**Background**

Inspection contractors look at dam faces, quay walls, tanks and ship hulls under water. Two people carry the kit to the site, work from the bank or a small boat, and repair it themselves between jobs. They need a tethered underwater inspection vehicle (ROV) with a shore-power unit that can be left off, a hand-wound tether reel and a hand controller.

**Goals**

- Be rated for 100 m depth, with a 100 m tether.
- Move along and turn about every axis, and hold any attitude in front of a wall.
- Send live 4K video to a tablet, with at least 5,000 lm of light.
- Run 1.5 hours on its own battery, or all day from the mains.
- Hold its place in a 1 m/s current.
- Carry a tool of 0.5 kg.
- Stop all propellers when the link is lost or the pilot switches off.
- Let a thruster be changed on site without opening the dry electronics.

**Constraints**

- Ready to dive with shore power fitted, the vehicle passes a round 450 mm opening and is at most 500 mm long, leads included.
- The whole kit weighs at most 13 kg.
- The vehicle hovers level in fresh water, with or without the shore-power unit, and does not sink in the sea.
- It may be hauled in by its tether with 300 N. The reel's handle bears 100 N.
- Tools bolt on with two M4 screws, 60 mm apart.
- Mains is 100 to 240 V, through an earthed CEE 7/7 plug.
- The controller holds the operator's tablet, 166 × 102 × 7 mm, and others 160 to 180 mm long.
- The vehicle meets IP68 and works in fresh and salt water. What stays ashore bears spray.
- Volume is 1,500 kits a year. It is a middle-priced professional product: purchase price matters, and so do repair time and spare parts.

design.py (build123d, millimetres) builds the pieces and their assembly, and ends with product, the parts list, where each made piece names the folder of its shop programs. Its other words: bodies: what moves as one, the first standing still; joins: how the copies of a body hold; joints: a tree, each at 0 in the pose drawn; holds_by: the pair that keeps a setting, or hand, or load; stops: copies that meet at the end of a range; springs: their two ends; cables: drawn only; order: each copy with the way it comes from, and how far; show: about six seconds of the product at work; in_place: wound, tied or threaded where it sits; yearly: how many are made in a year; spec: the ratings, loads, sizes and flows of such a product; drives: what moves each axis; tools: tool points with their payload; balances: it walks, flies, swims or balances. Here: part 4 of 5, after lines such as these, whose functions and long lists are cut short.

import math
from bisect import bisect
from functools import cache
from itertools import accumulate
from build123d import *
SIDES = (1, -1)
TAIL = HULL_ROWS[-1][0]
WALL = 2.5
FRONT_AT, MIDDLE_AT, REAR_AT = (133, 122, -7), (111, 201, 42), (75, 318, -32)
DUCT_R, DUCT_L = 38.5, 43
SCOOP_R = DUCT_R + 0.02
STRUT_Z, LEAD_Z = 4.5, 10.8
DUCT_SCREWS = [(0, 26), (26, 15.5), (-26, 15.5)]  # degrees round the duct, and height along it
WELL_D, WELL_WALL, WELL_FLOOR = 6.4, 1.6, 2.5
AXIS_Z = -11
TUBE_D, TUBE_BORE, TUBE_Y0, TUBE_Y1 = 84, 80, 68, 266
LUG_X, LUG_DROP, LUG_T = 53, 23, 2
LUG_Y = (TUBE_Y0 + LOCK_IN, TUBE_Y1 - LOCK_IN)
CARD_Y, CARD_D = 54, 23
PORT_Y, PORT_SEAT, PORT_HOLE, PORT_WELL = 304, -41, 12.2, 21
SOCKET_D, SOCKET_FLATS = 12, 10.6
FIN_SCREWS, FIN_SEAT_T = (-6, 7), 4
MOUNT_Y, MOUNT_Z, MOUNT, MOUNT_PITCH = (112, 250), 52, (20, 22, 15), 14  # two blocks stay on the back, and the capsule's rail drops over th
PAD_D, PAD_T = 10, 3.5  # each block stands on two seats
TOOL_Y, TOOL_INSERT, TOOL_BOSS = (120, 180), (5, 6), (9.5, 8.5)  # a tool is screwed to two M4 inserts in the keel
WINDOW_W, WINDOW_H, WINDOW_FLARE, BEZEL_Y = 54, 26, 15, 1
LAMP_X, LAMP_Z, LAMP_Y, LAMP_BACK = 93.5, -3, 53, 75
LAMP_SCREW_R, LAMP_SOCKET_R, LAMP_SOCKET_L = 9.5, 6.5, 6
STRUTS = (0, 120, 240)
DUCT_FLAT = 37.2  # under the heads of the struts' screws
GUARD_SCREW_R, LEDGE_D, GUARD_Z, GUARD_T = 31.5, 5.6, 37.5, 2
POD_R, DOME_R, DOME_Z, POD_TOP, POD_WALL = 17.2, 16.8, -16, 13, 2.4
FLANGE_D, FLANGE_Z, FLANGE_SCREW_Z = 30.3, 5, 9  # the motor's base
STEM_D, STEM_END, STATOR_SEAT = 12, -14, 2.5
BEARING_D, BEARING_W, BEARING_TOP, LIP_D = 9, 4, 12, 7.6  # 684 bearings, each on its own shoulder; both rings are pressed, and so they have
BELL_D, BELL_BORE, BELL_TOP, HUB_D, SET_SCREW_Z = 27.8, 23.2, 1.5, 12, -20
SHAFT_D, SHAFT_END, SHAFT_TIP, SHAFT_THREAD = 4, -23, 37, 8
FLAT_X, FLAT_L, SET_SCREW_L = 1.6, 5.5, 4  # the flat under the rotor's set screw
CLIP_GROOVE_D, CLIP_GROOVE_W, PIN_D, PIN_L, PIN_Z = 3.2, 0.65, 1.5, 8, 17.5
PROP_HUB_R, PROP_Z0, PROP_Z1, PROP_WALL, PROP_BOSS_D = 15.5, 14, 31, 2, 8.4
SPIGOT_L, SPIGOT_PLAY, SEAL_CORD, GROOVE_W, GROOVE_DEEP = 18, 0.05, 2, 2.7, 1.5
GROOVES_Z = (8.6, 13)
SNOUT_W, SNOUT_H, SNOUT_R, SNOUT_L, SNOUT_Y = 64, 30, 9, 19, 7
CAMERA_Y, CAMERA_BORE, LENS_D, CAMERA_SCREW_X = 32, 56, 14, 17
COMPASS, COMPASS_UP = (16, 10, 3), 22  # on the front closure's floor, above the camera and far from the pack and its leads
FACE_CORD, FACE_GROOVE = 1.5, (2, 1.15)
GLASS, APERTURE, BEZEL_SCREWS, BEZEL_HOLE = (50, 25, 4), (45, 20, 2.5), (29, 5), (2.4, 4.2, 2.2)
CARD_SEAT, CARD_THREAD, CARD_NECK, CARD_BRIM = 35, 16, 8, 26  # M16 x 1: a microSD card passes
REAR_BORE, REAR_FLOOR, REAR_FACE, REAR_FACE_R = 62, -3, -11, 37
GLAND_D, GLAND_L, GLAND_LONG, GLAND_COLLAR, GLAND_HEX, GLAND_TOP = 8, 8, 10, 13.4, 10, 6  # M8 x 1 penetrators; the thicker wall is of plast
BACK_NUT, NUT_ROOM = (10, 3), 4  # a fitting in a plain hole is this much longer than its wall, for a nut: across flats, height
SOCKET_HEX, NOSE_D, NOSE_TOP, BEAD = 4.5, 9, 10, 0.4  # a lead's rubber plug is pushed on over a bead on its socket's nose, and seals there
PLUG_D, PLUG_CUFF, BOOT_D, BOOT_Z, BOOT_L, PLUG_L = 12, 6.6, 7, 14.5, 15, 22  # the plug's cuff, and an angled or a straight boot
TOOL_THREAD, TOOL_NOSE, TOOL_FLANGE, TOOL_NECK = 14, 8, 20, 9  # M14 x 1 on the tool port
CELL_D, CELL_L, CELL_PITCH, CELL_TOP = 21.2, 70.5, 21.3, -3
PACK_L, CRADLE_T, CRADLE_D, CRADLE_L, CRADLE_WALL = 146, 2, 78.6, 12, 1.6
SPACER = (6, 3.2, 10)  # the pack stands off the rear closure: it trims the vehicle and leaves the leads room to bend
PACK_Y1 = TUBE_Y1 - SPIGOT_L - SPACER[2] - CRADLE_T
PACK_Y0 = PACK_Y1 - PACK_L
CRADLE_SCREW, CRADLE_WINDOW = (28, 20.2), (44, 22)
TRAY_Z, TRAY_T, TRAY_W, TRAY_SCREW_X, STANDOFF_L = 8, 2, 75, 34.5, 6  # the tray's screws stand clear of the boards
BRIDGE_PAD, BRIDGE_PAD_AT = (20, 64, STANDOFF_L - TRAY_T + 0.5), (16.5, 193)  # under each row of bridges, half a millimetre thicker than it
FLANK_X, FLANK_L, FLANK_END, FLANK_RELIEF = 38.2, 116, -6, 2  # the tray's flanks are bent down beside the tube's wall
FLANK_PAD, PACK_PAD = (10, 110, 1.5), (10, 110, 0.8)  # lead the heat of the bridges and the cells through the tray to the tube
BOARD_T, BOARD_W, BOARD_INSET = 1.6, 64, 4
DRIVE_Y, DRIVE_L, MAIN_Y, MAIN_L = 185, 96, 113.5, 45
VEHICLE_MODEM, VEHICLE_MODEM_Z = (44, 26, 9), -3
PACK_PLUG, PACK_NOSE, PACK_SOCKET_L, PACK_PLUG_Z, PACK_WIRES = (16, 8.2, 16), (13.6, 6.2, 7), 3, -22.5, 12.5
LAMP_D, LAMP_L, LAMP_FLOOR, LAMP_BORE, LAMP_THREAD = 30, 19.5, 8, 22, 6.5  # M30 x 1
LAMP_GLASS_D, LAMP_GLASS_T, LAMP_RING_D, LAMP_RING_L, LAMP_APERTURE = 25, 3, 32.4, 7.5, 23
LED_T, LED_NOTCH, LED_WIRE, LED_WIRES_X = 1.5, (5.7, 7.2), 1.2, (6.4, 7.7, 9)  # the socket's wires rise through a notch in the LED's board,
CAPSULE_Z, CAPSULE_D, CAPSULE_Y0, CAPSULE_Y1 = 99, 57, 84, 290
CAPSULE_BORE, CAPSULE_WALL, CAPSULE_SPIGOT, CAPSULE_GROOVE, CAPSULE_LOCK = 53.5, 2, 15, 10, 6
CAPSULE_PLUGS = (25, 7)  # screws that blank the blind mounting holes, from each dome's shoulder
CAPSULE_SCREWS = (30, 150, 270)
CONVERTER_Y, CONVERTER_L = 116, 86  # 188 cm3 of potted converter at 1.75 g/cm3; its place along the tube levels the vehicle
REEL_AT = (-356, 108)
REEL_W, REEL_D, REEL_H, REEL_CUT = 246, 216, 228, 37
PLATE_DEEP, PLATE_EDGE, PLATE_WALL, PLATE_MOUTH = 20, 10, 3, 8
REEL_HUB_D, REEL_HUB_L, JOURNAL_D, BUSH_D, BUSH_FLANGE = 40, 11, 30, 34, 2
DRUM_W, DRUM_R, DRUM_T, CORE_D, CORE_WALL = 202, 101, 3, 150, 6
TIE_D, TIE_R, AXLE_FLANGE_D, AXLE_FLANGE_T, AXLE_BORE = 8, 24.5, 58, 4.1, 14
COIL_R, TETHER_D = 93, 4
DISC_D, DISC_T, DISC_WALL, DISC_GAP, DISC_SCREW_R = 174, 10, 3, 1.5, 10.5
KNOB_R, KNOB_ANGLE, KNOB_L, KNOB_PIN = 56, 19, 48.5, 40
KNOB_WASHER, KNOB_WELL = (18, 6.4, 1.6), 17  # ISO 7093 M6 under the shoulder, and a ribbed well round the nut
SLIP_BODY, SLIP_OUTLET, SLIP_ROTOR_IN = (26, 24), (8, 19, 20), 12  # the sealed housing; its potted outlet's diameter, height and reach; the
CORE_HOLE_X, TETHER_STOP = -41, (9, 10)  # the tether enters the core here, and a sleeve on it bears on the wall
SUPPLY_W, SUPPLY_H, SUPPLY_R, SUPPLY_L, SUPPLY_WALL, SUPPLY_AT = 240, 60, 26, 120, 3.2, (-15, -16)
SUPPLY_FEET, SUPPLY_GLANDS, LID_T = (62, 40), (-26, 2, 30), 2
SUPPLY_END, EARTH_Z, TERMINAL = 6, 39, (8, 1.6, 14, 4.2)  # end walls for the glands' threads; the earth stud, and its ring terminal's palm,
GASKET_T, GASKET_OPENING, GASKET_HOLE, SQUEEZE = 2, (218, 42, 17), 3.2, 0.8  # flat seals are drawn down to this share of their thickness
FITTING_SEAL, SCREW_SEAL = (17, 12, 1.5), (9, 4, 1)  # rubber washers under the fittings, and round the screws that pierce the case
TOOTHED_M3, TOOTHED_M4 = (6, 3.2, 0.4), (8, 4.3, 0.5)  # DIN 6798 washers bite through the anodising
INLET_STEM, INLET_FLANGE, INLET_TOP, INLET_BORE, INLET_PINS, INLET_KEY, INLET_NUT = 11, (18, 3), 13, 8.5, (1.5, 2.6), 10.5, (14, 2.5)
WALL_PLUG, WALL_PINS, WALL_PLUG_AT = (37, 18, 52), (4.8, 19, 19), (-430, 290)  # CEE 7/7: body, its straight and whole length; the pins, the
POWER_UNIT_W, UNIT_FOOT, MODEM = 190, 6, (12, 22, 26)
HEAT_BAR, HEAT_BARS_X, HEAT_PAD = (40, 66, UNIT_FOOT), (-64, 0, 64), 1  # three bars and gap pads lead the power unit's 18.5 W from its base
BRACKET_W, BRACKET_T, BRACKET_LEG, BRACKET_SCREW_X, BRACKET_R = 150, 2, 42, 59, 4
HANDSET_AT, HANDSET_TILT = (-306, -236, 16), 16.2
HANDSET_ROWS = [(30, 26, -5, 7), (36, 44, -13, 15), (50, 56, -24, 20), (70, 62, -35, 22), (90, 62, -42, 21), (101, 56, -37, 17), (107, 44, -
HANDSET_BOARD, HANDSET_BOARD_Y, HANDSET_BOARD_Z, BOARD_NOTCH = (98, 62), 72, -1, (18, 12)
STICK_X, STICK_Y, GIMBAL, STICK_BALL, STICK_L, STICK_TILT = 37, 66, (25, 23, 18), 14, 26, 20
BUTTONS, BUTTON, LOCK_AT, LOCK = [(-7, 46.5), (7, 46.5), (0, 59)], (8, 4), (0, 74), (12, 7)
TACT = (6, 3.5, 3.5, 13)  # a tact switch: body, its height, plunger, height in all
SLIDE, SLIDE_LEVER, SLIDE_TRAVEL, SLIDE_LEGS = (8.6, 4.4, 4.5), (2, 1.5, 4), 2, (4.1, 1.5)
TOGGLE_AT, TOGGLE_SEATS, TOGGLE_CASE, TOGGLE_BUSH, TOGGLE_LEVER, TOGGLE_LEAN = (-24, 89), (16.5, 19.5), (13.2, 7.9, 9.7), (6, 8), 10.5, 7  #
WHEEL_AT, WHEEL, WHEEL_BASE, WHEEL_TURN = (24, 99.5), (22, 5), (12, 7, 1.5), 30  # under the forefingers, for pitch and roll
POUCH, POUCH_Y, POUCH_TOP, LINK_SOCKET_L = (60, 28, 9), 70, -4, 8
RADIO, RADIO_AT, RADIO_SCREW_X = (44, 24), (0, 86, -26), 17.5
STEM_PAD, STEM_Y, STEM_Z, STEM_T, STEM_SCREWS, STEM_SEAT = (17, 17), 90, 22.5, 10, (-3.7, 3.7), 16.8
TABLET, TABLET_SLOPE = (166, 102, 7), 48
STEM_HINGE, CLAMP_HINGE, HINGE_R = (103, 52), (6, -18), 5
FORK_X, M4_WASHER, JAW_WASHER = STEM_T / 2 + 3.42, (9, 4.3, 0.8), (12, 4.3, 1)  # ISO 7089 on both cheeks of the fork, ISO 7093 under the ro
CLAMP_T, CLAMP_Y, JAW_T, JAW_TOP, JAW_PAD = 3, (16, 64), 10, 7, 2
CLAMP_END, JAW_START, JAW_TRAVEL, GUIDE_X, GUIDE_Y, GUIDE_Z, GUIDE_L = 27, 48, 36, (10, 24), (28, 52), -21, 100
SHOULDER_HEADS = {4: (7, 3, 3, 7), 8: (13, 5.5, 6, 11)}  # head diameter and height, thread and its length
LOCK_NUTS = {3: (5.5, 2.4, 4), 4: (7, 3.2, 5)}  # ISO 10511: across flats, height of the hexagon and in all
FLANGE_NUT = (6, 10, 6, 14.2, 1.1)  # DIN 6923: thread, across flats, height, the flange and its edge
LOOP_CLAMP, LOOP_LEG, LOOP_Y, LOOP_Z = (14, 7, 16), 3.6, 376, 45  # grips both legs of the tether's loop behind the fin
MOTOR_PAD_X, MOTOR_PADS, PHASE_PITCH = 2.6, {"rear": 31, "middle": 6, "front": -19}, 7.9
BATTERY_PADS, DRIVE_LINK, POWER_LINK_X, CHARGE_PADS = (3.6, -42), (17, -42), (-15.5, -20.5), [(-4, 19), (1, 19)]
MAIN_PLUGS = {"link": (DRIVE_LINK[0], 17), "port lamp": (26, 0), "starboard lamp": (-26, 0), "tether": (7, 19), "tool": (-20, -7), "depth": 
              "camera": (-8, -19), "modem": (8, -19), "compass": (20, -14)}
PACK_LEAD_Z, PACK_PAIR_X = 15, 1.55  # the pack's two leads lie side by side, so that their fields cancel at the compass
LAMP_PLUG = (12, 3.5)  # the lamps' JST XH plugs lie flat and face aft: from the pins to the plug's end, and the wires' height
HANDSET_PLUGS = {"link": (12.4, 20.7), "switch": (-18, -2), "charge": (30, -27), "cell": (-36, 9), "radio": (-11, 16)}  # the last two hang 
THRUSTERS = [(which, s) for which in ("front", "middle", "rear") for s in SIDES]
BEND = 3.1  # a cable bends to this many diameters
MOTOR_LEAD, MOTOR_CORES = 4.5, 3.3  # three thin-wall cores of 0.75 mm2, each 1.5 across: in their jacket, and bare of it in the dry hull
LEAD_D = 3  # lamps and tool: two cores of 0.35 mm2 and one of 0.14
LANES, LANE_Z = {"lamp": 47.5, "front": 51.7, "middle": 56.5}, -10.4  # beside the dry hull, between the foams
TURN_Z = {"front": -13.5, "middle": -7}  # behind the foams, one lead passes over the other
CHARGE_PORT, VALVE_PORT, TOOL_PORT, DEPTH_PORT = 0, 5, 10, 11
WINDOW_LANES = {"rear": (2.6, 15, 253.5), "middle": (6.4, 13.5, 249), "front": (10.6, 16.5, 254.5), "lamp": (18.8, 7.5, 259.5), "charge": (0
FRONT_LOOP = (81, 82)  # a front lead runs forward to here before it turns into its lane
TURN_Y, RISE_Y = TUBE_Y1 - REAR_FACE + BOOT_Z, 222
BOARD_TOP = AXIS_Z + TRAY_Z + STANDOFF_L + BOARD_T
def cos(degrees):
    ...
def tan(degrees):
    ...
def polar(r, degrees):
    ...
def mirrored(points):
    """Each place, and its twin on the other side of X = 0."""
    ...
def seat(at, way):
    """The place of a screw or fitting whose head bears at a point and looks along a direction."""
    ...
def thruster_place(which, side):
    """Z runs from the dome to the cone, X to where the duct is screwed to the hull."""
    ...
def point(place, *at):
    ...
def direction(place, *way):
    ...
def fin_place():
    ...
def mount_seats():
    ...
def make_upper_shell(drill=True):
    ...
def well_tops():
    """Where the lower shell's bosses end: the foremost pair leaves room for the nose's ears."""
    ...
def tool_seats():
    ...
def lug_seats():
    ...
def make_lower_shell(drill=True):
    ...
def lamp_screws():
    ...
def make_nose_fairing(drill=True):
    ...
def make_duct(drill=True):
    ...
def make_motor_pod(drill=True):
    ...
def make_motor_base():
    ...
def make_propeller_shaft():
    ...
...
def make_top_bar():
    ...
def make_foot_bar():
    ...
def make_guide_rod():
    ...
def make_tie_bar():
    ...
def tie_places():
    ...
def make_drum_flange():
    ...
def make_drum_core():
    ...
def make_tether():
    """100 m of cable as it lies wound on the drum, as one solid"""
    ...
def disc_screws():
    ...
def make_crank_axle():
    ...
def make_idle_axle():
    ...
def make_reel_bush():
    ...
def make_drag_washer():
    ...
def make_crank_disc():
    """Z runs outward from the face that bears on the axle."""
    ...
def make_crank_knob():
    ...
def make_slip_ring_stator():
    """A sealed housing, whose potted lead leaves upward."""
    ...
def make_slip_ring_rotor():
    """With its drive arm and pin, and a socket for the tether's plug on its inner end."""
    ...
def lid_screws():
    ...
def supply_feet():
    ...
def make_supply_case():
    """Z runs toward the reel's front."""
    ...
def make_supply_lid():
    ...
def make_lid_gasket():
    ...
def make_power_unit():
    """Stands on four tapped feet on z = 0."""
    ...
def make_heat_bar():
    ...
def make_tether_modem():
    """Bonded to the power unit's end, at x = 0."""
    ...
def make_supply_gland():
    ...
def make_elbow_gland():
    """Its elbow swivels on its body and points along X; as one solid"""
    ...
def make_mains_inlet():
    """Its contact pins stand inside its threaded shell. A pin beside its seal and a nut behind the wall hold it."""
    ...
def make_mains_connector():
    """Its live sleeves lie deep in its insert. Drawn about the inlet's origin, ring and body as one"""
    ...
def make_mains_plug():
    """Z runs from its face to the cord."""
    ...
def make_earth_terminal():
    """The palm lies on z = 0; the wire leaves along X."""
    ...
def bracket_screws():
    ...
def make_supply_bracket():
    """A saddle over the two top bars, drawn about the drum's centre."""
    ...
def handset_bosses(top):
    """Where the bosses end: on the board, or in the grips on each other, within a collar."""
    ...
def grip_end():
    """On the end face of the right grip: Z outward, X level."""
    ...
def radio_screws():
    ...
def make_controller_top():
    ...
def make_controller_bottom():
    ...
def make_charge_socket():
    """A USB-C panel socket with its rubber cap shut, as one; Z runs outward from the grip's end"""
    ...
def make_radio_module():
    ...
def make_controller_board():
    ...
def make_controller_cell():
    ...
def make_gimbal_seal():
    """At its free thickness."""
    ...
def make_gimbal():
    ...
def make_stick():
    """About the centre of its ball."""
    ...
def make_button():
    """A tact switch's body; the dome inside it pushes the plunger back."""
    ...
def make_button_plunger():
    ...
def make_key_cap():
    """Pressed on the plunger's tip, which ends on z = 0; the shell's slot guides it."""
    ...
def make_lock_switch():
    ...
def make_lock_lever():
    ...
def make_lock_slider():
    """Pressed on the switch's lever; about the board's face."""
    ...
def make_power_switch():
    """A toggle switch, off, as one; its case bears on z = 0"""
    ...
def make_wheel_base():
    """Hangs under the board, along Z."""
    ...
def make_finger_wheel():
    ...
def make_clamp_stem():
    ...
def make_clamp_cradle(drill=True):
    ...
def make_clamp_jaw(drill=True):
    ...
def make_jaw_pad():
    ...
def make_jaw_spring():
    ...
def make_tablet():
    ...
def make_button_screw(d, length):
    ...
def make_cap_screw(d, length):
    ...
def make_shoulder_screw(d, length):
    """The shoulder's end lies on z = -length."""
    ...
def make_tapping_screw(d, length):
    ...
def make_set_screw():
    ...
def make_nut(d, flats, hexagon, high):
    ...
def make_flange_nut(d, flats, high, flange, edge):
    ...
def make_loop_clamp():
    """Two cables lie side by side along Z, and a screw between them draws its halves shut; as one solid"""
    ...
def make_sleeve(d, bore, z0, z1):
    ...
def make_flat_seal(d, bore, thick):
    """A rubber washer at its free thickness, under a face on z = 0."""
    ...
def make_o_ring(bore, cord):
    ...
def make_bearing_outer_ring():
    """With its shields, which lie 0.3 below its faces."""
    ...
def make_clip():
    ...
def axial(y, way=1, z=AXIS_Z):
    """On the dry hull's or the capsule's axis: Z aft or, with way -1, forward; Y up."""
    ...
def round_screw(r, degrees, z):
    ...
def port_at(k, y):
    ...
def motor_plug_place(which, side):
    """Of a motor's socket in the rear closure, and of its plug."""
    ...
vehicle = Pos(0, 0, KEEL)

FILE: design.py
thrusters = [vehicle * thruster_place(*t) for t in THRUSTERS]
front, rear = vehicle * axial(TUBE_Y0), vehicle * axial(TUBE_Y1, -1)
snout = vehicle * axial(SNOUT_Y, -1)
ports = [rear * Pos(x, y, REAR_FACE) * Rot(180, 0, 0) for x, y in rear_ports()]
tray = vehicle * Pos(0, 0, AXIS_Z + TRAY_Z)
lamps = [vehicle * Location(Plane((s * LAMP_X, LAMP_BACK, LAMP_Z), (-s, 0, 0), (0, -1, 0))) for s in SIDES]
tail, tool, card = vehicle * axial(TAIL, 1, 0), vehicle * Pos(0, PORT_Y, PORT_SEAT), vehicle * Pos(0, CARD_Y, AXIS_Z - CARD_SEAT)
domes = [vehicle * axial(CAPSULE_Y0, 1, CAPSULE_Z), vehicle * axial(CAPSULE_Y1, -1, CAPSULE_Z)]
mounts = [vehicle * Pos(0, y, MOUNT_Z) for y in MOUNT_Y]
dome_ports = [domes[1] * Pos(at) * Rot(180, 0, 0) for at in capsule_gland_places()]
capsule_plug = dome_ports[1] * Pos(0, 0, GLAND_TOP - 2.5)
lamp_ports = [p * Pos(LAMP_SOCKET_R, 0) * Rot(180, 0, 0) for p in lamps]
motor_plugs = [motor_plug_place(*t) for t in THRUSTERS]
tool_plug = tool * Pos(0, 0, TOOL_NECK - SOCKET_HEX)
pack_plug = vehicle * axial(PACK_Y0 - PACK_SOCKET_L, -1) * Pos(0, PACK_PLUG_Z)

reel = Pos(*REEL_AT, REEL_H / 2)
ends = [reel * Location(Plane((0, 0, 0), (0, s, 0), (s, 0, 0))) for s in SIDES]  # crank side first
plates, axles = [e * Pos(0, 0, REEL_W / 2) for e in ends], [e * Pos(0, 0, DRUM_W / 2 + DRUM_T) for e in ends]
disc = plates[0] * Pos(0, 0, DISC_GAP + DISC_T - DISC_WALL)
knob = disc * Pos(*polar(KNOB_R, KNOB_ANGLE), DISC_WALL + KNOB_WASHER[2])

drum_plug = plates[1] * Pos(0, 0, SOCKET_HEX - SLIP_ROTOR_IN) * Rot(180, 0, 0)
supply = reel * Pos(*SUPPLY_AT, REEL_H / 2 + BRACKET_T + SUPPLY_H / 2) * Rot(90, 0, 0)
lids = [supply * Rot(0, a, 0) * Pos(0, 0, SUPPLY_L / 2 + SQUEEZE * GASKET_T) for a in (0, 180)]
supply_ports = [supply * Location(Plane((-SUPPLY_W / 2 - SQUEEZE * FITTING_SEAL[2], 0, -y), (0, -1, 0), (-1, 0, 0))) for y in SUPPLY_GLANDS]
wall_plug = Location(Plane((*WALL_PLUG_AT, WALL_PLUG[0] / 2), (0, 1, 0), (-1, 0, 0)))
earth = supply * Location(Plane((SUPPLY_END - SUPPLY_W / 2, 0, EARTH_Z), (0, 0, 1), (1, 0, 0)))
earth_head = earth * seat((0, 0, -SUPPLY_END - SQUEEZE * SCREW_SEAL[2]), (0, 0, -1))
terminal = earth * Pos(0, 0, TOOTHED_M4[2] + LOCK_NUTS[4][1])
power_unit = supply * Pos(0, SUPPLY_WALL + SQUEEZE * SCREW_SEAL[2] - SUPPLY_H / 2, 0) * Rot(-90, 0, 0)
modem = supply * Pos(-POWER_UNIT_W / 2, 0, -SUPPLY_GLANDS[1])

handset = Pos(HANDSET_AT) * Rot(HANDSET_TILT, 0, 0)
deck = handset * Pos(0, 0, HANDSET_BOARD_Z + BOARD_T)
sticks = [deck * Pos(s * STICK_X, STICK_Y, GIMBAL[2] - 4) for s in SIDES]
keys = [deck * Pos(at) for at in BUTTONS]
lock = deck * Pos(LOCK_AT[0] - SLIDE_TRAVEL / 2, LOCK_AT[1])
toggle = handset * Pos(*TOGGLE_AT, TOGGLE_SEATS[0])
wheels = [handset * Pos(x, y, HANDSET_BOARD_Z) * Rot(0, 180, 0) for x, y in mirrored([WHEEL_AT])]
link = handset * axial(HANDSET_ROWS[-1][0] - 0.1, 1, 0)
clamp = handset * Pos(0, *STEM_HINGE) * Rot(TABLET_SLOPE - HANDSET_TILT, 0, 0) * Pos(0, -CLAMP_HINGE[0], -CLAMP_HINGE[1])
guides = [clamp * seat((JAW_START - GUIDE_L, y, GUIDE_Z), (-1, 0, 0)) for y in GUIDE_Y]

if __name__ == "__main__":
    duct, pod, base, shaft, stator, rotor, cone = make_duct(), make_motor_pod(), make_motor_base(), make_propeller_shaft(), make_stator(), make_rotor(), make_tail_cone()
    right, left, cone_foam = make_right_hand_propeller(), make_left_hand_propeller(), make_cone_foam()
    outer_ring, inner_ring, clip, set_screw = make_bearing_outer_ring(), make_sleeve(5.6, SHAFT_D, 0, BEARING_W), make_clip(), make_set_screw()
    drive_pin, insert, standoff = make_sleeve(PIN_D, 0.9, -PIN_L / 2, PIN_L / 2), make_sleeve(4, 3, -4, 0), make_sleeve(4.2, 3, 0, STANDOFF_L)
    nut_3, nut_4 = (make_nut(d, *sizes) for d, sizes in LOCK_NUTS.items())
    tapping_small, tapping_slim, tapping_short, tapping_long = make_tapping_screw(2.2, 6.5), make_tapping_screw(2.2, 9.5), make_tapping_screw(2.9, 9.5), make_tapping_screw(2.9, 13)
    m2_8, m25_6, blank = make_cap_screw(2, 8), make_button_screw(2.5, 6), make_cap_screw(3, 5)
    m3_6, m3_8, m3_10, m3_16, m4_12, m4_16 = (make_button_screw(*size) for size in ((3, 6), (3, 8), (3, 10), (3, 16), (4, 12), (4, 16)))
    hull_ring, gland_ring, lamp_seal, capsule_ring = make_o_ring(77, SEAL_CORD), make_o_ring(GLAND_D, FACE_CORD), make_o_ring(LAMP_GLASS_D, FACE_CORD), make_o_ring(50, SEAL_CORD)
    penetrator, lug, cradle, ballast, mount = make_penetrator(), make_hull_lug(), make_battery_cradle(), make_ballast_rod(), make_rail_block()
    motor_socket, lamp_socket, angled_plug, straight_plug = make_lead_socket(GLAND_L + NUT_ROOM, True), make_lead_socket(LAMP_SOCKET_L), make_lead_plug(True), make_lead_plug(False)
    plug_ring, plug_boot, tool_insert = make_tether_plug_ring(), make_tether_plug_boot(), make_sleeve(TOOL_INSERT[0], 4, -TOOL_INSERT[1], 0)
    spacer, bridge_pad, flank_pad, pack_pad = make_sleeve(*SPACER[:2], 0, SPACER[2]), make_slab(*BRIDGE_PAD), make_slab(*FLANK_PAD), make_slab(*PACK_PAD)
    back_nut, heat_bar, heat_pad, gimbal_seal = make_nut(GLAND_D, *BACK_NUT, BACK_NUT[1]), make_heat_bar(), make_slab(*HEAT_BAR[:2], HEAT_PAD), make_gimbal_seal()
    lamp, lamp_ring, lamp_glass, led, reflector = make_lamp_body(), make_lamp_ring(), make_lamp_glass(), make_lamp_led(), make_lamp_reflector()
    top_bar, foot_bar, rod, tie_bar, flange, bush, lid = make_top_bar(), make_foot_bar(), make_guide_rod(), make_tie_bar(), make_drum_flange(), make_reel_bush(), make_supply_lid()
    drag, gimbal, stick, button, jaw_pad, spring, jaw_rod = make_drag_washer(), make_gimbal(), make_stick(), make_button(), make_jaw_pad(), make_jaw_spring(), make_shoulder_screw(4, GUIDE_L)
    gasket, fitting_seal, screw_seal = make_lid_gasket(), make_flat_seal(*FITTING_SEAL), make_flat_seal(*SCREW_SEAL)
    washer_4, jaw_washer, toothed_3 = (make_sleeve(d, bore, 0, thick) for d, bore, thick in (M4_WASHER, JAW_WASHER, TOOTHED_M3))
    plunger, key_cap, wheel_base, wheel = make_button_plunger(), make_key_cap(), make_wheel_base(), make_finger_wheel()
    bearings_z, face_seal = (BEARING_TOP - BEARING_W, STEM_END), FACE_GROOVE[1] / 2

    assembly = Compound(children=[
        vehicle * make_lower_shell(),  # Lower shell-1
        vehicle * make_upper_shell(),  # Upper shell-1
        vehicle * make_nose_fairing(),  # Nose fairing-1
        *[vehicle * seat((x, y, z - WELL_FLOOR), (0, 0, -1)) * tapping_long for x, y, z in well_tops()],  # Shell screw
        vehicle * fin_place() * make_tail_fin(),  # Tail fin-1
        *[vehicle * fin_place() * seat((0, y, -FIN_SEAT_T), (0, 0, -1)) * washer_4 for y in FIN_SCREWS],  # Fin washer
        *[vehicle * fin_place() * seat((0, y, -FIN_SEAT_T - M4_WASHER[2]), (0, 0, -1)) * m4_12 for y in FIN_SCREWS],  # Fin screw
        vehicle * make_top_foam(),  # Top foam-1
        vehicle * make_port_foam(),  # Port foam-1
        vehicle * make_starboard_foam(),  # Starboard foam-1
        vehicle * make_nose_foam(),  # Nose foam-1
        vehicle * make_tail_foam(),  # Tail foam-1
        vehicle * make_stern_foam(),  # Stern foam-1
        *[vehicle * ballast_place(s) * ballast for s in SIDES],  # Ballast rod
        *[vehicle * seat(at, (0, 0, -1)) * tool_insert for at in tool_seats()],  # Tool insert
        *[t * duct for t in thrusters],  # Duct
        *[t * round_screw(DUCT_R - 0.14, a, z) * insert for t in thrusters for a, z in DUCT_SCREWS],  # Duct insert
        *[t * round_screw(SCOOP_R + WALL, a, z) * m3_6 for t in thrusters for a, z in DUCT_SCREWS],  # Duct screw
        *[t * pod for t in thrusters],  # Motor pod
        *[t * round_screw(DUCT_FLAT, a, STRUT_Z) * tapping_slim for t in thrusters for a in STRUTS],  # Strut screw
        *[t * base for t in thrusters],  # Motor base
        *[t * round_screw(POD_R - 0.03, a + 60, FLANGE_SCREW_Z) * m25_6 for t in thrusters for a in STRUTS],  # Motor screw
        *[t * stator for t in thrusters],  # Stator
        *[t * rotor for t in thrusters],  # Rotor
        *[t * round_screw(FLAT_X + SET_SCREW_L, 0, SET_SCREW_Z) * set_screw for t in thrusters],  # Rotor set screw
        *[t * Pos(0, 0, z) * outer_ring for t in thrusters for z in bearings_z],  # Bearing outer ring
        *[t * Pos(0, 0, z) * inner_ring for t in thrusters for z in bearings_z],  # Bearing inner ring
        *[t * shaft for t in thrusters],  # Propeller shaft
        *[t * Pos(0, 0, BEARING_TOP + 0.02) * clip for t in thrusters],  # Shaft clip
        *[t * round_screw(0, 0, PIN_Z) * drive_pin for t in thrusters],  # Drive pin
        *[t * right for t in thrusters[0::2]],  # Right hand propeller
        *[t * left for t in thrusters[1::2]],  # Left hand propeller
        *[t * Pos(0, 0, PROP_Z1) * nut_4 for t in thrusters],  # Propeller nut
        *[t * cone for t in thrusters],  # Tail cone
        *[t * cone_foam for t in thrusters],  # Cone foam
        *[t * Pos(*polar(GUARD_SCREW_R, a), GUARD_Z + GUARD_T) * tapping_small for t in thrusters for a in STRUTS],  # Cone screw
        front * make_pressure_tube(),  # Pressure tube-1
        front * make_front_closure(),  # Front closure-1
        rear * make_rear_closure(),  # Rear closure-1
        *[end * Pos(0, 0, z + GROOVE_W / 2) * hull_ring for end in (front, rear) for z in GROOVES_Z],  # Hull O-ring
        *[vehicle * Pos(math.copysign(TUBE_D / 2, x), y, z) * Rot(0, 0, 180 * (x < 0)) * lug for x, y, z in lug_seats()],  # Hull lug
        *[vehicle * seat((s * (TUBE_D / 2 + LUG_T), y, AXIS_Z), (s, 0, 0)) * m3_8 for y in LUG_Y for s in SIDES],  # Closure screw
        *[vehicle * Pos(x, y, z + LUG_T) * tapping_long for x, y, z in lug_seats()],  # Lug screw
        snout * Pos(0, 0, -face_seal) * make_window_seal(),  # Window seal-1
        snout * make_window_glass(),  # Window glass-1
        snout * make_window_bezel(),  # Window bezel-1
        *[snout * Pos(x, y, SNOUT_Y - BEZEL_Y - BEZEL_HOLE[2]) * m2_8 for x, y in bezel_screws()],  # Bezel screw
        vehicle * axial(CAMERA_Y) * make_camera(),  # Camera-1
        *[vehicle * axial(CAMERA_Y) * Pos(s * CAMERA_SCREW_X, 0, 2) * m3_6 for s in SIDES],  # Camera screw
        vehicle * axial(CAMERA_Y) * Pos(0, COMPASS_UP) * make_slab(*COMPASS),  # Compass-1
        card * make_card_cap(),  # Card cap-1
        card * Pos(0, 0, face_seal) * make_o_ring(CARD_THREAD, FACE_CORD),  # Card cap O-ring-1
        *[p * motor_socket for p in motor_plugs],  # Motor socket
        *[p * Pos(0, 0, -wall) * Rot(180, 0, 0) * back_nut for places, wall in ((motor_plugs, GLAND_L), (dome_ports, GLAND_LONG)) for p in places],  # Socket nut
        *[p * angled_plug for p in motor_plugs[:4]],  # Angled plug
        *[p * straight_plug for p in [*motor_plugs[4:], tool_plug, *lamp_ports]],  # Straight plug
        *[ports[k] * penetrator for k in (*(port_of("lamp", s) for s in SIDES), TOOL_PORT)],  # Penetrator
        ports[CHARGE_PORT] * make_tether_penetrator(),  # Tether penetrator-1
        dome_ports[0] * make_capsule_penetrator(),  # Capsule penetrator-1
        dome_ports[1] * Rot(0, 0, 90) * make_capsule_socket(),  # Capsule socket-1
        ports[VALVE_PORT] * make_test_plug(),  # Test plug-1
        ports[DEPTH_PORT] * make_depth_sensor(),  # Depth sensor-1
        *[p * Pos(0, 0, face_seal) * gland_ring for p in ports + dome_ports + lamp_ports],  # Penetrator O-ring
        vehicle * axial(PACK_Y1, -1) * make_battery_pack(),  # Battery pack-1
        pack_plug * make_pack_plug(),  # Pack plug-1
        *[place * cradle for place in (vehicle * axial(PACK_Y1, -1), vehicle * axial(PACK_Y0))],  # Battery cradle
        *[rear * Pos(x, y, SPIGOT_L) * spacer for x, y in mirrored([CRADLE_SCREW])],  # Cradle spacer
        *[vehicle * axial(PACK_Y1, -1) * Pos(at) * m3_16 for at in mirrored([CRADLE_SCREW])],  # Cradle screw
        vehicle * axial(PACK_Y0 - CRADLE_T, -1) * Pos(0, VEHICLE_MODEM_Z) * make_slab(*VEHICLE_MODEM),  # Vehicle modem-1
        tray * make_tray(),  # Tray-1
        *[tray * Pos(x, y, TRAY_T) * tapping_small for x, y in tray_screws()],  # Tray screw
        *[tray * Pos(at) * standoff for at in standoff_places()],  # Standoff
        *[tray * Pos(x, y, TRAY_T) * bridge_pad for x, y in mirrored([BRIDGE_PAD_AT])],  # Thermal pad
        *[tray * Pos(s * FLANK_X, (PACK_Y0 + PACK_Y1) / 2, -TRAY_Z) * Rot(0, 90 * s, 0) * flank_pad for s in SIDES],  # Flank pad
        *[tray * Pos(s * CELL_PITCH, (PACK_Y0 + PACK_Y1) / 2, -PACK_PAD[2]) * pack_pad for s in SIDES],  # Pack pad
        tray * Pos(0, DRIVE_Y, STANDOFF_L) * make_drive_board(),  # Drive board-1
        tray * Pos(0, MAIN_Y, STANDOFF_L) * make_main_board(),  # Main board-1
        *[tray * Pos(x, y, STANDOFF_L + BOARD_T) * m3_6 for x, y in standoff_places()],  # Board screw
        *[p * lamp for p in lamps],  # Lamp body
        *[p * lamp_socket for p in lamp_ports],  # Lamp socket
        *[p * Pos(0, 0, LAMP_FLOOR) * led for p in lamps],  # Lamp LED
        *[p * Pos(0, 0, LAMP_FLOOR + LED_T) * reflector for p in lamps],  # Lamp reflector
        *[p * Pos(0, 0, LAMP_L - LAMP_GLASS_T) * lamp_glass for p in lamps],  # Lamp glass
        *[p * Pos(0, 0, LAMP_L - 1) * lamp_seal for p in lamps],  # Lamp O-ring
        *[p * lamp_ring for p in lamps],  # Lamp ring
        *[vehicle * seat(at, (0, 1, 0)) * m3_6 for at in lamp_screws()],  # Lamp screw
        tail * make_tether_socket(),  # Tether socket-1
        *[p * plug_ring for p in (tail, capsule_plug, link)],  # Plug ring
        *[p * plug_boot for p in (tail, capsule_plug, link)],  # Plug boot
        tool * make_tool_port(),  # Tool port-1
        tool * Pos(0, 0, WALL) * make_nut(12, 18, 6, 6),  # Tool port nut-1
        tool * Pos(0, 0, -3) * make_port_cap(),  # Port cap-1
        tool * Pos(0, 0, -3 - face_seal) * make_o_ring(TOOL_THREAD, FACE_CORD),  # Port cap O-ring-1
        vehicle * make_capsule_rail(),  # Capsule rail-1
        *[p * mount for p in mounts],  # Rail block
        *[vehicle * seat((x, y, z - PAD_T), (0, 0, -1)) * m3_10 for x, y, z in mount_seats()],  # Rail screw
        *[vehicle * p * m3_8 for p in rail_locks()[:2]],  # Rail lock screw
        vehicle * rail_locks()[2] * make_rail_knob(),  # Rail knob-1
        domes[0] * make_capsule_tube(),  # Capsule tube-1
        domes[0] * make_capsule_nose(),  # Capsule nose-1
        domes[1] * make_capsule_tail(),  # Capsule tail-1
        *[end * Pos(0, 0, CAPSULE_GROOVE + GROOVE_W / 2) * capsule_ring for end in domes],  # Capsule O-ring
        vehicle * axial(CONVERTER_Y, 1, CAPSULE_Z) * make_converter(),  # Converter-1
        *[end * round_screw(CAPSULE_D / 2, a, CAPSULE_LOCK) * m3_6 for end in domes for a in CAPSULE_SCREWS[:2]],  # Dome screw
        *[end * round_screw(CAPSULE_D / 2 + 2.5, CAPSULE_SCREWS[2], CAPSULE_LOCK) * m3_8 for end in domes],  # Capsule screw
        *[end * round_screw(CAPSULE_D / 2, a, -z) * blank for end, z in zip(domes, CAPSULE_PLUGS) for a in (90, 270)],  # Capsule plug
        vehicle * axial(LOOP_Y, 1, LOOP_Z) * make_loop_clamp(),  # Loop clamp-1
        *[p * make_side_plate() for p in plates],  # Side plate
        *[p * Pos(0, 0, -REEL_HUB_L) * bush for p in plates],  # Reel bush
        *[reel * corner_place(f, 1) * top_bar for f in SIDES],  # Top bar
        *[reel * corner_place(f, -1) * foot_bar for f in SIDES],  # Foot bar
        *[p * Pos(x, y, 3 - PLATE_DEEP) * m4_12 for p in plates for x, y in plate_screws()],  # Bar screw
        *[ends[0] * Pos(at) * rod for at in rod_places()],  # Guide rod
        *[p * Pos(x, y, 3 - PLATE_MOUTH) * m3_10 for p in plates for x, y in rod_places()],  # Rod screw
        ends[0] * make_drum_core(),  # Drum core-1
        *[e * Pos(0, 0, DRUM_W / 2) * flange for e in ends],  # Drum flange
        *[ends[0] * Pos(at) * tie_bar for at in tie_places()],  # Tie bar
        axles[0] * make_crank_axle(),  # Crank axle-1
        axles[1] * make_idle_axle(),  # Idle axle-1
        *[a * Pos(x, y, AXLE_FLANGE_T) * m4_16 for a in axles for x, y in tie_places()],  # Drum screw
        *[a * Pos(0, 0, AXLE_FLANGE_T) * drag for a in axles],  # Drag washer
        ends[0] * make_tether(),  # Tether-1
        reel * Pos(CORE_HOLE_X, 0, CORE_D / 2 - CORE_WALL - 0.15) * make_sleeve(TETHER_STOP[0], TETHER_D, -TETHER_STOP[1], 0),  # Tether stop-1
        disc * make_crank_disc(),  # Crank disc-1
        *[disc * Pos(x, y, DISC_WALL) * m3_10 for x, y in disc_screws()],  # Disc screw
        knob * make_crank_knob(),  # Crank knob-1
        knob * Pos(0, 0, KNOB_PIN) * make_shoulder_screw(8, KNOB_PIN),  # Knob screw-1
        knob * make_sleeve(*KNOB_WASHER[:2], -KNOB_WASHER[2], 0),  # Knob washer-1
        knob * seat((0, 0, -KNOB_WASHER[2] - DISC_WALL), (0, 0, -1)) * make_flange_nut(*FLANGE_NUT),  # Knob nut-1
        plates[1] * make_slip_ring_stator(),  # Slip ring stator-1
        plates[1] * make_slip_ring_rotor(),  # Slip ring rotor-1
        drum_plug * straight_plug,  # Drum plug-1
        *[plates[1] * Pos(x, y, 2.5) * tapping_short for x, y in slip_screws()],  # Slip ring screw
        reel * make_supply_bracket(),  # Supply bracket-1
        *[reel * place * m3_6 for place in bracket_screws()],  # Bracket screw
        supply * make_supply_case(),  # Supply case-1
        *[p * Pos(0, 0, -GASKET_T * (1 + SQUEEZE) / 2) * gasket for p in lids],  # Lid gasket
        *[p * lid for p in lids],  # Supply lid
        *[p * Pos(*lid_screws()[0], LID_T) * toothed_3 for p in lids],  # Lid washer
        *[p * Pos(x, y, LID_T + TOOTHED_M3[2] * (k == 0)) * m3_10 for p in lids for k, (x, y) in enumerate(lid_screws())],  # Lid screw
        power_unit * make_power_unit(),  # Power unit-1
        *[power_unit * Pos(x, 0) * heat_bar for x in HEAT_BARS_X],  # Heat bar
        *[power_unit * Pos(x, 0, -HEAT_PAD * (1 + SQUEEZE) / 2) * heat_pad for x in HEAT_BARS_X],  # Heat pad
        *[p * screw_seal for p in [*(power_unit * Pos(at) for at in supply_feet()), earth_head]],  # Screw seal
        modem * make_tether_modem(),  # Tether modem-1

        *[supply * seat((x, -SUPPLY_H / 2 - BRACKET_T, z), (0, -1, 0)) * m4_12 for x, z in supply_feet()],  # Supply screw
        earth_head * make_button_screw(4, 20),  # Earth screw-1
        earth * make_sleeve(*TOOTHED_M4[:2], 0, TOOTHED_M4[2]),  # Earth washer-1
        earth * Pos(0, 0, TOOTHED_M4[2]) * make_nut(4, 7, 3.2, 3.2),  # Stud nut-1
        terminal * make_earth_terminal(),  # Earth terminal-1
        terminal * Pos(0, 0, TERMINAL[1]) * nut_4,  # Earth nut-1
        supply_ports[0] * make_mains_inlet(),  # Mains inlet-1
        supply * seat((SUPPLY_END - SUPPLY_W / 2, 0, -SUPPLY_GLANDS[0]), (1, 0, 0)) * make_nut(SOCKET_D, *INLET_NUT, INLET_NUT[1]),  # Inlet nut-1
        supply_ports[0] * make_mains_connector(),  # Mains connector-1
        wall_plug * make_mains_plug(),  # Mains plug-1
        supply_ports[1] * make_supply_gland(),  # Supply gland-1
        supply_ports[2] * make_elbow_gland(),  # Elbow gland-1
        *[p * fitting_seal for p in supply_ports],  # Fitting seal
        handset * make_controller_bottom(),  # Controller bottom-1
        handset * make_controller_top(),  # Controller top-1
        *[handset * seat((x, y, z - WELL_FLOOR), (0, 0, -1)) * tapping_long for x, y, z in handset_bosses(False)],  # Controller screw
        handset * Pos(0, HANDSET_BOARD_Y, HANDSET_BOARD_Z) * make_controller_board(),  # Controller board-1
        handset * Pos(0, POUCH_Y, POUCH_TOP - POUCH[2]) * make_controller_cell(),  # Controller cell-1
        handset * Pos(RADIO_AT) * make_radio_module(),  # Radio module-1
        *[handset * Pos(x, y, z + BOARD_T) * tapping_short for x, y, z in radio_screws()],  # Radio screw
        *[deck * Pos(s * STICK_X, STICK_Y) * gimbal for s in SIDES],  # Gimbal
        *[deck * Pos(s * STICK_X, STICK_Y) * gimbal_seal for s in SIDES],  # Gimbal seal
        *[p * stick for p in sticks],  # Stick
        *[p * button for p in keys],  # Button
        *[p * plunger for p in keys],  # Button plunger
        *[p * Pos(0, 0, TACT[3]) * key_cap for p in keys],  # Key cap
        deck * Pos(LOCK_AT) * make_lock_switch(),  # Lock switch-1
        lock * make_lock_lever(),  # Lock lever-1
        lock * make_lock_slider(),  # Lock slider-1
        toggle * make_power_switch(),  # Power switch-1
        toggle * Pos(0, 0, TOGGLE_SEATS[1] - TOGGLE_SEATS[0]) * make_nut(TOGGLE_BUSH[0], 8, 2, 2),  # Switch nut-1
        *[p * wheel_base for p in wheels],  # Wheel base
        *[p * wheel for p in wheels],  # Finger wheel
        link * make_link_socket(),  # Link socket-1
        handset * grip_end() * make_charge_socket(),  # Charge socket-1
        handset * make_clamp_stem(),  # Clamp stem-1
        *[handset * seat((0, STEM_Y + y, STEM_SEAT), (0, 0, -1)) * m3_10 for y in STEM_SCREWS],  # Stem screw
        clamp * make_clamp_cradle(),  # Clamp cradle-1
        *[clamp * seat((s * FORK_X, *CLAMP_HINGE), (s, 0, 0)) * washer_4 for s in SIDES],  # Hinge washer
        clamp * seat((FORK_X + M4_WASHER[2], *CLAMP_HINGE), (1, 0, 0)) * make_cap_screw(4, 25),  # Hinge screw-1
        clamp * seat((-FORK_X - M4_WASHER[2], *CLAMP_HINGE), (-1, 0, 0)) * nut_4,  # Hinge nut-1
        clamp * make_clamp_jaw(),  # Clamp jaw-1
        *[g * jaw_rod for g in guides],  # Jaw rod
        *[g * Rot(180, 0, 0) * jaw_washer for g in guides],  # Jaw washer
        *[g * Rot(180, 0, 0) * Pos(0, 0, JAW_WASHER[2]) * spring for g in guides],  # Jaw spring
        *[g * Rot(180, 0, 0) * Pos(0, 0, GUIDE_L + 3) * nut_3 for g in guides],  # Jaw nut
        *[clamp * Location(Plane((s * (TABLET[0] / 2 + JAW_PAD + 0.05), sum(CLAMP_Y) / 2, (JAW_TOP - TABLET[2]) / 2 - 1.5), (0, 1, 0), (-s, 0, 0))) * jaw_pad for s in SIDES],  # Jaw pad
        clamp * make_tablet(),  # Tablet-1
    ])


def cable(d, colour, corners, place=vehicle, on="frame"):
    """A cable along straight runs, bent at each corner."""
    corners = [point(place, *c) for c in corners]
    through = [(corners[0], (corners[1] - corners[0]).normalized())]
    for a, b, c in zip(corners, corners[1:], corners[2:]):
        u, v, r = (b - a).normalized(), (c - b).normalized(), BEND * d
        half = u.get_angle(v) / 2
        if half > 1:
            through += [(b - u * r * tan(half), u), (b + (v - u).normalized() * r * (1 / cos(half) - 1), (u + v).normalized()), (b + v * r * tan(half), v)]
    through.append((corners[-1], (corners[-1] - corners[-2]).normalized()))
    return {"d": d, "finish": f"{colour} rubber", "through": [[on, [round(v, 2) for v in p], [round(v, 3) for v in way]] for p, way in through]}


def inboard(k, which, side, high, plug, flat=False):
    """From a port of the rear closure through the cradle's window, out to a lane over the boards, and down to a plug, or into one that lies flat."""
    x, z, y = WINDOW_LANES[which]
    lean = 7 * (math.dist(port_at(k, 0)[::2], (side * x, z)) < 2 * BEND * MOTOR_CORES)
    lane = [(side * x, PACK_Y1 - 2, z), (side * high[0], RISE_Y, high[1])] if high else []
    if flat:
        end = [*((plug[0], plug[1] + LAMP_PLUG[0] * n, BOARD_TOP + LAMP_PLUG[1]) for n in (4, 1)), (*plug, BOARD_TOP + LEAD_D / 2)]
    else:
        end = [(*plug, max(high[1] - 3, BOARD_TOP + 10) if high else z), (*plug, BOARD_TOP)]
    return [port_at(k, y + lean), (side * x, y - lean, z), *lane, *end]


def main_plug(name):
    return MAIN_PLUGS[name][0], MAIN_Y + MAIN_PLUGS[name][1]


def in_vehicle(place, *at):
    return tuple(point(vehicle.inverse() * place, *at))


def motor_lead(k):
    """From the winding through the flooded hull to its plug. The back's four lie in loops, so that it can stand on a prop 150 above the hull while they are plugged."""
    (which, s), plug = THRUSTERS[k], motor_plugs[k]
    start = [in_vehicle(thrusters[k], r, 0, LEAD_Z) for r in (POD_R, {"front": 58.5, "middle": 60.5, "rear": 50}[which])]
    if which == "rear":
        return cable(MOTOR_LEAD, "black", [*start, port_at(port_of(which, s), REAR_AT[1]), in_vehicle(plug, 0, 0, PLUG_L)])
    way = [FRONT_LOOP, (LANES[which], FRONT_LOOP[1])] if which == "front" else [(88.5, 179), (LANES[which], 179)]
    return cable(MOTOR_LEAD, "black", [*start, *((s * x, y, LANE_Z) for x, y in [*way, (LANES[which], TUBE_Y1)]), (s * LANES[which], TURN_Y, TURN_Z[which]), in_vehicle(plug, BOOT_L, 0, BOOT_Z)])


def motor_cores(which, s):
    """From a motor's socket to the drive board."""
    k, high = port_of(which, s), {"middle": (7, 18.5), "front": (11, 19)}.get(which)
    return cable(MOTOR_CORES, "black", [port_at(k, TUBE_Y1 - REAR_FLOOR - NUT_ROOM), *inboard(k, which, s, high, (s * MOTOR_PAD_X, DRIVE_Y + MOTOR_PADS[which]))])


def lamp_lead(s):
    """From a lamp's plug over the front lead's loop, along the dry hull and through its penetrator, to the main board."""
    k, (x, y, z), lane = port_of("lamp", s), in_vehicle(lamp_ports[0], 0, 0, PLUG_L), LANES["lamp"]
    flooded = [(x, y, z), (x, y + 9.5, z), (lane, y + 9.5, -6), (lane, y + 22, -6), (lane, y + 40, LANE_Z), (lane, 266, LANE_Z), (41, TURN_Y - 2, -27)]
    return cable(LEAD_D, "black", [*((s * x, y, z) for x, y, z in flooded), port_at(k, TURN_Y + 1.5), *inboard(k, "lamp", s, (22, 13), main_plug("port lamp" if s > 0 else "starboard lamp"), True)])


def led_wire(x, side):
    """From a lamp's socket up through the notch, and over to a pad on the LED's board."""
    z = LAMP_FLOOR + LED_T + LED_WIRE / 2
    return [(x, 0, LAMP_SOCKET_L), (x, 0, z), (x, side * (LED_NOTCH[1] / 2 + 1), z)]


def pack_lead(s):
    """From the pack's plug up and through the front cradle's window beside its fellow, and down to the drive board."""
    x, y, z = in_vehicle(pack_plug, s * BATTERY_PADS[0], PACK_PLUG[1] / 2, PACK_WIRES)
    near, end = s * PACK_PAIR_X, DRIVE_Y + BATTERY_PADS[1]
    level = [(near, y), (near, MAIN_Y - 5), (x, MAIN_Y + 8), (x, end)]
    return [(x, y, z), (x, y, z + 3), (near, y, z + 10), *((*at, PACK_LEAD_Z) for at in level), (x, end, BOARD_TOP)]


def thermistor_wire():
    """From the pack's plug up behind its two leads, and under them to the main board."""
    x, y, z = in_vehicle(pack_plug, 0, PACK_PLUG[1] / 2, PACK_WIRES - LEAD_D)
    high = PACK_LEAD_Z - 3.7
    return [(x, y, z), (x, y, 0), (x, y + 7, high), (x, PACK_Y0, high), (*main_plug("cells"), high), (*main_plug("cells"), BOARD_TOP)]


def camera_lead():
    """One slack turn lets the front closure be held off the tube while the camera is plugged in."""
    turn = [(u, CAMERA_Y + 32 + 1.2 * k, AXIS_Z + v) for k, (u, v) in enumerate(polar(24, 50 - 60 * k) for k in range(6))]
    x, y = main_plug("camera")
    return [(0, CAMERA_Y + 24, AXIS_Z), (0, CAMERA_Y + 31, AXIS_Z), *turn, (x, PACK_Y0 - 4, 12), (x, y, 12), (x, y, BOARD_TOP)]


def compass_lead():
    """Its slack turn lies ahead of the camera's, and its plug is joined while the front closure is held off the tube."""
    turn = [(u, CAMERA_Y + 26 + 0.6 * k, AXIS_Z + v) for k, (u, v) in enumerate(polar(COMPASS_UP, 90 + 60 * k) for k in range(5))]
    x, y = main_plug("compass")
    return [(0, CAMERA_Y + COMPASS[2], AXIS_Z + COMPASS_UP), *turn, (29, CAMERA_Y + 30, -2), (14, PACK_Y0 - 8, 12), (14, PACK_Y0, 12), (x, y, 12), (x, y, BOARD_TOP)]


def handset_lead(name, *corners, colour="grey", d=2.0, shift=0.0):
    """To a plug on the controller's board."""
    x, y = HANDSET_PLUGS[name][0], HANDSET_BOARD_Y + HANDSET_PLUGS[name][1] + shift
    z = corners[-1][2]
    return cable(d, colour, [*corners, (x, y, z), (x, y, HANDSET_BOARD_Z + BOARD_T * (z > 0))], handset)


def tether_loop():
    """Through its clamp, round the fin's stem, and back through the clamp: a pull on the tether ends at the fin."""
    half = [(LOOP_LEG, LOOP_Y - 6, LOOP_Z), (13, 346, LOOP_Z + 1), (13, 316, LOOP_Z + 2)]
    return [(-LOOP_LEG, 406, LOOP_Z), *((-x, y, z) for x, y, z in half), *half[::-1], (LOOP_LEG, 414, LOOP_Z)]


def earth_wire():
    """From its ring terminal, in a slack loop, to the inlet's earth pin."""
    reach, up, inlet = TERMINAL[2], TERMINAL[3] / 2, -SUPPLY_GLANDS[0] - EARTH_Z
    pin = INLET_STEM - SUPPLY_END - SQUEEZE * FITTING_SEAL[2] - TOOTHED_M4[2] - LOCK_NUTS[4][1]
    return [(reach, 0, up), (reach + 5.7, 0, up), (reach + 5.7, 0, up + 11.4), (inlet, 4, up + 11.4), (inlet, 4, pin)]


def copies(name, *numbers):
    return [f"{name}-{n}" for n in numbers]


def every(name, count, k=1):
    """The k-th set of so many copies."""
    return copies(name, *range(count * (k - 1) + 1, count * k + 1))


def fit(names, place, way=(0, 0, 1), travel=25):
    """A step of the order: the pieces come in along a direction of a place."""
    return {"put": [names] if isinstance(names, str) else names, "from": direction(place, *way), "travel": travel}


def fit_round(names, place, angles, travel=12):
    return [fit(name, place, (*polar(1, a), 0), travel) for name, a in zip(names, angles)]


def group(name, first, *steps):
    return {"group": name, "steps": [{"put": [first]}, *steps]}


UP, DOWN, AFT, FORE, PORT, STARBOARD = (0, 0, 1), (0, 0, -1), (0, 1, 0), (0, -1, 0), (1, 0, 0), (-1, 0, 0)
AXES = [f"{which} {'port' if s > 0 else 'starboard'}" for which, s in THRUSTERS]


def propeller_name(k):
    return f"{'Right' if k % 2 else 'Left'} hand propeller-{(k + 1) // 2}"


def thruster_steps(k):
    t = thrusters[k - 1]
    bearing = lambda n, travel: fit([f"Bearing outer ring-{n}", f"Bearing inner ring-{n}"], t, DOWN, travel)
    # No pressing force crosses the balls. The propeller's bearing goes on the bare shaft by its inner ring, up to the clip. A stepped sleeve, slotted for the drive pin,
    # then pushes that bearing's outer ring and the shaft home together, while a flat anvil backs the stem and both rings of the rotor's bearing
    return [group(f"shaft {k}", f"Propeller shaft-{k}", fit(f"Shaft clip-{k}", t, STARBOARD, 8), fit(f"Drive pin-{k}", t, PORT, 10), bearing(2 * k - 1, 40)),
            group(f"duct {k}", f"Duct-{k}", *fit_round(every("Duct insert", len(DUCT_SCREWS), k), t, [a for a, z in DUCT_SCREWS], 6)),
            group(f"cone {k}", f"Tail cone-{k}", fit(f"Cone foam-{k}", t, DOWN, 35)),
            group(f"thruster {k}", f"Motor base-{k}", bearing(2 * k, 10), fit(f"Stator-{k}", t, DOWN, 30), fit(f"@shaft {k}", t, UP, 40),
                  fit(f"Rotor-{k}", t, DOWN, 30), fit(f"Rotor set screw-{k}", t, PORT, 6), fit(propeller_name(k), t), fit(f"Propeller nut-{k}", t, UP, 8), fit(f"Motor pod-{k}", t, DOWN, 40),
                  *fit_round(every("Motor screw", 3, k), t, [a + 60 for a in STRUTS], 8), fit(f"@duct {k}", t, UP, 45), *fit_round(every("Strut screw", 3, k), t, STRUTS, 8),
                  fit(f"@cone {k}", t, UP, 15), fit(every("Cone screw", 3, k), t, UP, 8))]


def hang_thrusters(*numbers):
    """Each has had its plug potted on, once its lead was through the duct."""
    return [step for k in numbers for step in (fit(f"@thruster {k}", thrusters[k - 1], STARBOARD, 60), *fit_round(every("Duct screw", len(DUCT_SCREWS), k), thrusters[k - 1], [a for a, z in DUCT_SCREWS], 8))]


def lamp_steps(k):
    p = lamps[k - 1]
    return group(f"lamp {k}", f"Lamp body-{k}", fit(f"Penetrator O-ring-{14 + k}", p, DOWN, 5), fit(f"Lamp socket-{k}", p, DOWN, 10),
                 *(fit(f"Lamp {part}-{k}", p, UP, 15) for part in ("LED", "reflector", "glass", "O-ring", "ring")))


def reel_end_steps(k):
    p = plates[k - 1]
    return [fit(f"Drag washer-{k}", p, UP, 30), fit(f"@side plate {k}", p, UP, 40)]


def made(name, material, finish=None, **words):
    return {name: {"folder": name.lower().replace(" ", "_"), "material": material, "finish": finish or material, **words}}


def bought(what, *names, **words):
    return {name: {"bought": what, **words} for name in names}


def thread(male, d, pitch, start, end):
    """Between two heights on the piece's axis, or between two places."""
    start, end = ((0, 0, z) if isinstance(z, (int, float)) else z for z in (start, end))
    return {"male": male, "d": d, "pitch": pitch, "from": start, "to": end}


GREY, BLACK, WHITE, ANODISED, FOAM = "#8f8c98 paint", "black plastic", "white plastic", "black anodised", "#3a3a3e plastic"
ALLOY, STAINLESS = "aluminium 6061-T6", "stainless steel 316"
A4, NBR = {"material": STAINLESS, "finish": "stainless steel"}, {"material": "rubber NBR", "finish": "black rubber"}
FITTING = {"material": ALLOY, "finish": ANODISED}
GLAND_THREAD, LONG_THREAD = [thread(True, GLAND_D, 1, 0, -GLAND_L)], [thread(True, GLAND_D, 1, 0, -GLAND_LONG - NUT_ROOM)]
PLUG, GAP_PAD = {"material": "TPU", "finish": "black rubber", "grams": 3}, {"material": "silicone", "finish": "grey rubber"}

product = {
    "name": "Inspection ROV with shore-power capsule, tether reel and controller",
    "yearly": 1500,
    "pieces": {
        **made("Upper shell", "PC-ABS", GREY), **made("Lower shell", "PC-ABS", GREY), **made("Nose fairing", "PC-ABS", GREY), **made("Tail fin", "aluminium A356", GREY),
        **made("Top foam", "foam", FOAM), **made("Port foam", "foam", FOAM), **made("Starboard foam", "foam", FOAM),
        **made("Nose foam", "foam", FOAM), **made("Tail foam", "foam", FOAM), **made("Stern foam", "foam", FOAM), **made("Ballast rod", STAINLESS), **made("Rail block", ALLOY, ANODISED),
        **made("Duct", "PC-ABS", GREY), **made("Motor pod", "PC-ABS", BLACK), **made("Tail cone", "PC-ABS", BLACK), **made("Cone foam", "foam", FOAM),
        **made("Right hand propeller", "PA6-GF30", BLACK), **made("Left hand propeller", "PA6-GF30", BLACK),
        **made("Motor base", ALLOY, ANODISED),
        **made("Propeller shaft", STAINLESS, threads=[thread(True, SHAFT_D, 0.7, SHAFT_TIP - SHAFT_THREAD, SHAFT_TIP)]),
        **made("Pressure tube", ALLOY, ANODISED), **made("Window bezel", ALLOY, ANODISED), **made("Hull lug", STAINLESS), **made("Tray", "aluminium 5052-H32"), **made("Battery cradle", "PC-ABS", BLACK),
        **made("Front closure", ALLOY, ANODISED, threads=[thread(False, CARD_THREAD, 1, (0, -CARD_SEAT, CARD_Y - TUBE_Y0), (0, 8 - CARD_SEAT, CARD_Y - TUBE_Y0))]),
        **made("Rear closure", ALLOY, ANODISED, threads=[thread(False, GLAND_D, 1, (x, y, z), (x, y, REAR_FLOOR)) for x, y, z in tapped_ports()]),
        **made("Card cap", STAINLESS, threads=[thread(True, CARD_THREAD, 1, 3, CARD_NECK)]), **made("Port cap", STAINLESS, threads=[thread(False, TOOL_THREAD, 1, -FACE_GROOVE[1], -TOOL_NOSE)]),
        **made("Lamp body", ALLOY, ANODISED, threads=[thread(True, LAMP_D, 1, LAMP_L - LAMP_THREAD, LAMP_L), thread(False, GLAND_D, 1, (LAMP_SOCKET_R, 0, 0), (LAMP_SOCKET_R, 0, LAMP_FLOOR))]),
        **made("Lamp ring", ALLOY, ANODISED, threads=[thread(False, LAMP_D, 1, LAMP_L + 2 - LAMP_RING_L, LAMP_L - 1.8)]),
        **made("Drive board", "FR4", "green plastic"), **made("Main board", "FR4", "green plastic"), **made("Controller board", "FR4", "green plastic"),
        **made("Capsule rail", "PC-ABS", BLACK), **made("Capsule tube", ALLOY, ANODISED), **made("Capsule nose", "acetal (POM)", BLACK),
        **made("Capsule tail", "acetal (POM)", BLACK), **made("Heat bar", ALLOY),
        **made("Side plate", "PC-ABS", BLACK), **made("Drum flange", "PC-ABS", BLACK), **made("Crank disc", "PC-ABS", BLACK), **made("Drum core", "PVC", BLACK),
        **made("Top bar", "aluminium 6063-T6", ANODISED), **made("Foot bar", "aluminium 6063-T6", ANODISED), **made("Guide rod", "stainless steel 304"), **made("Tie bar", ALLOY),
        **made("Crank axle", ALLOY, ANODISED), **made("Idle axle", ALLOY, ANODISED), **made("Reel bush", "acetal (POM)", BLACK), **made("Crank knob", "acetal (POM)", BLACK),
        **made("Supply bracket", "aluminium 5052-H32", ANODISED), **made("Supply case", "aluminium 6063-T6", ANODISED), **made("Supply lid", "aluminium 5052-H32", ANODISED),
        **made("Lid gasket", "rubber EPDM", "black rubber"), **made("Key cap", "ABS", "light grey plastic"), **made("Lock slider", "ABS", "light grey plastic"),
        **made("Controller top", "ABS", WHITE), **made("Controller bottom", "ABS", WHITE), **made("Clamp cradle", "ABS", WHITE), **made("Clamp jaw", "ABS", WHITE),
        **made("Clamp stem", ALLOY), **made("Jaw pad", "rubber EPDM", "black rubber"), **made("Jaw spring", "stainless steel 304"),
        **bought("flooded brushless outrunner motor 2216, 450 rpm/V, 12 V 120 W", "Stator", material="copper", finish=BLACK, grams=34),
        **bought("flooded brushless outrunner motor 2216, 450 rpm/V, 12 V 120 W", "Rotor", **A4, grams=30, threads=[thread(False, 3, 0.5, (SHAFT_D / 2, 0, SET_SCREW_Z), (HUB_D / 2, 0, SET_SCREW_Z))]),
        **bought("BEARING 684, 4 x 9 x 4, hardened stainless, radial clearance MC5", "Bearing outer ring", "Bearing inner ring", material="stainless steel 440C", finish="stainless steel"),
        **bought("DIN6799 3.2", "Shaft clip", **A4), **bought("spring pin ISO 8752 1.5x8", "Drive pin", **A4),
        **bought("TAPPING 2.9x13", "Shell screw", "Lug screw", "Controller screw", **A4), **bought("TAPPING 2.9x9.5", "Slip ring screw", "Radio screw", **A4),
        **bought("TAPPING 2.2x6.5", "Cone screw", "Tray screw", **A4), **bought("TAPPING 2.2x9.5", "Strut screw", **A4), **bought("ISO7380 M2.5x6 with nylon patch", "Motor screw", **A4),
        **bought("ISO7380 M3x6 with nylon patch", "Duct screw", "Camera screw", "Board screw", "Lamp screw", "Bracket screw", "Dome screw", **A4), **bought("ISO7380 M3x16 with nylon patch", "Cradle screw", **A4),
        **bought("ISO7380 M3x8 with nylon patch", "Closure screw", "Capsule screw", **A4), **bought("ISO7380 M3x10 with nylon patch", "Rail screw", "Rod screw", "Disc screw", "Stem screw", **A4),
        **bought("ISO7380 M4x12 with nylon patch", "Fin screw", "Bar screw", "Supply screw", **A4), **bought("ISO7380 M4x16 with nylon patch", "Drum screw", **A4),
        **bought("ISO7380 M3x8", "Rail lock screw", **A4), **bought("ISO7380 M3x10", "Lid screw", **A4), **bought("ISO7380 M4x20", "Earth screw", **A4),
        **bought("ISO4762 M2x8", "Bezel screw", **A4), **bought("ISO4762 M3x5", "Capsule plug", **A4), **bought("ISO4762 M4x25", "Hinge screw", **A4), **bought("ISO4026 M3x4", "Rotor set screw", **A4),
        **bought("shoulder screw ISO 7379 8x40 M6", "Knob screw", **A4, threads=[thread(True, 6, 1, -KNOB_PIN, -KNOB_PIN - SHOULDER_HEADS[8][3])]),
        **bought("shoulder screw 4x100 M3", "Jaw rod", **A4, threads=[thread(True, 3, 0.5, -GUIDE_L, -GUIDE_L - SHOULDER_HEADS[4][3])]),
        **bought("ISO10511 M3", "Jaw nut", **A4), **bought("ISO10511 M4", "Propeller nut", "Hinge nut", "Earth nut", **A4), **bought("ISO4035 M12x1", "Tool port nut", **A4),
        **bought("serrated flange nut M6, DIN 6923", "Knob nut", **A4, threads=[thread(False, 6, 1, 0, FLANGE_NUT[2])]), **bought("large washer ISO7093 M6, 18 x 1.6", "Knob washer", **A4), **bought("ISO7089 M4", "Hinge washer", "Fin washer", **A4),
        **bought("large washer ISO7093 M4, 12 x 1", "Jaw washer", **A4), **bought("ISO4032 M4", "Stud nut", **A4),
        **bought("toothed lock washer DIN 6798 A 3.2", "Lid washer", **A4), **bought("toothed lock washer DIN 6798 A 4.3", "Earth washer", **A4),
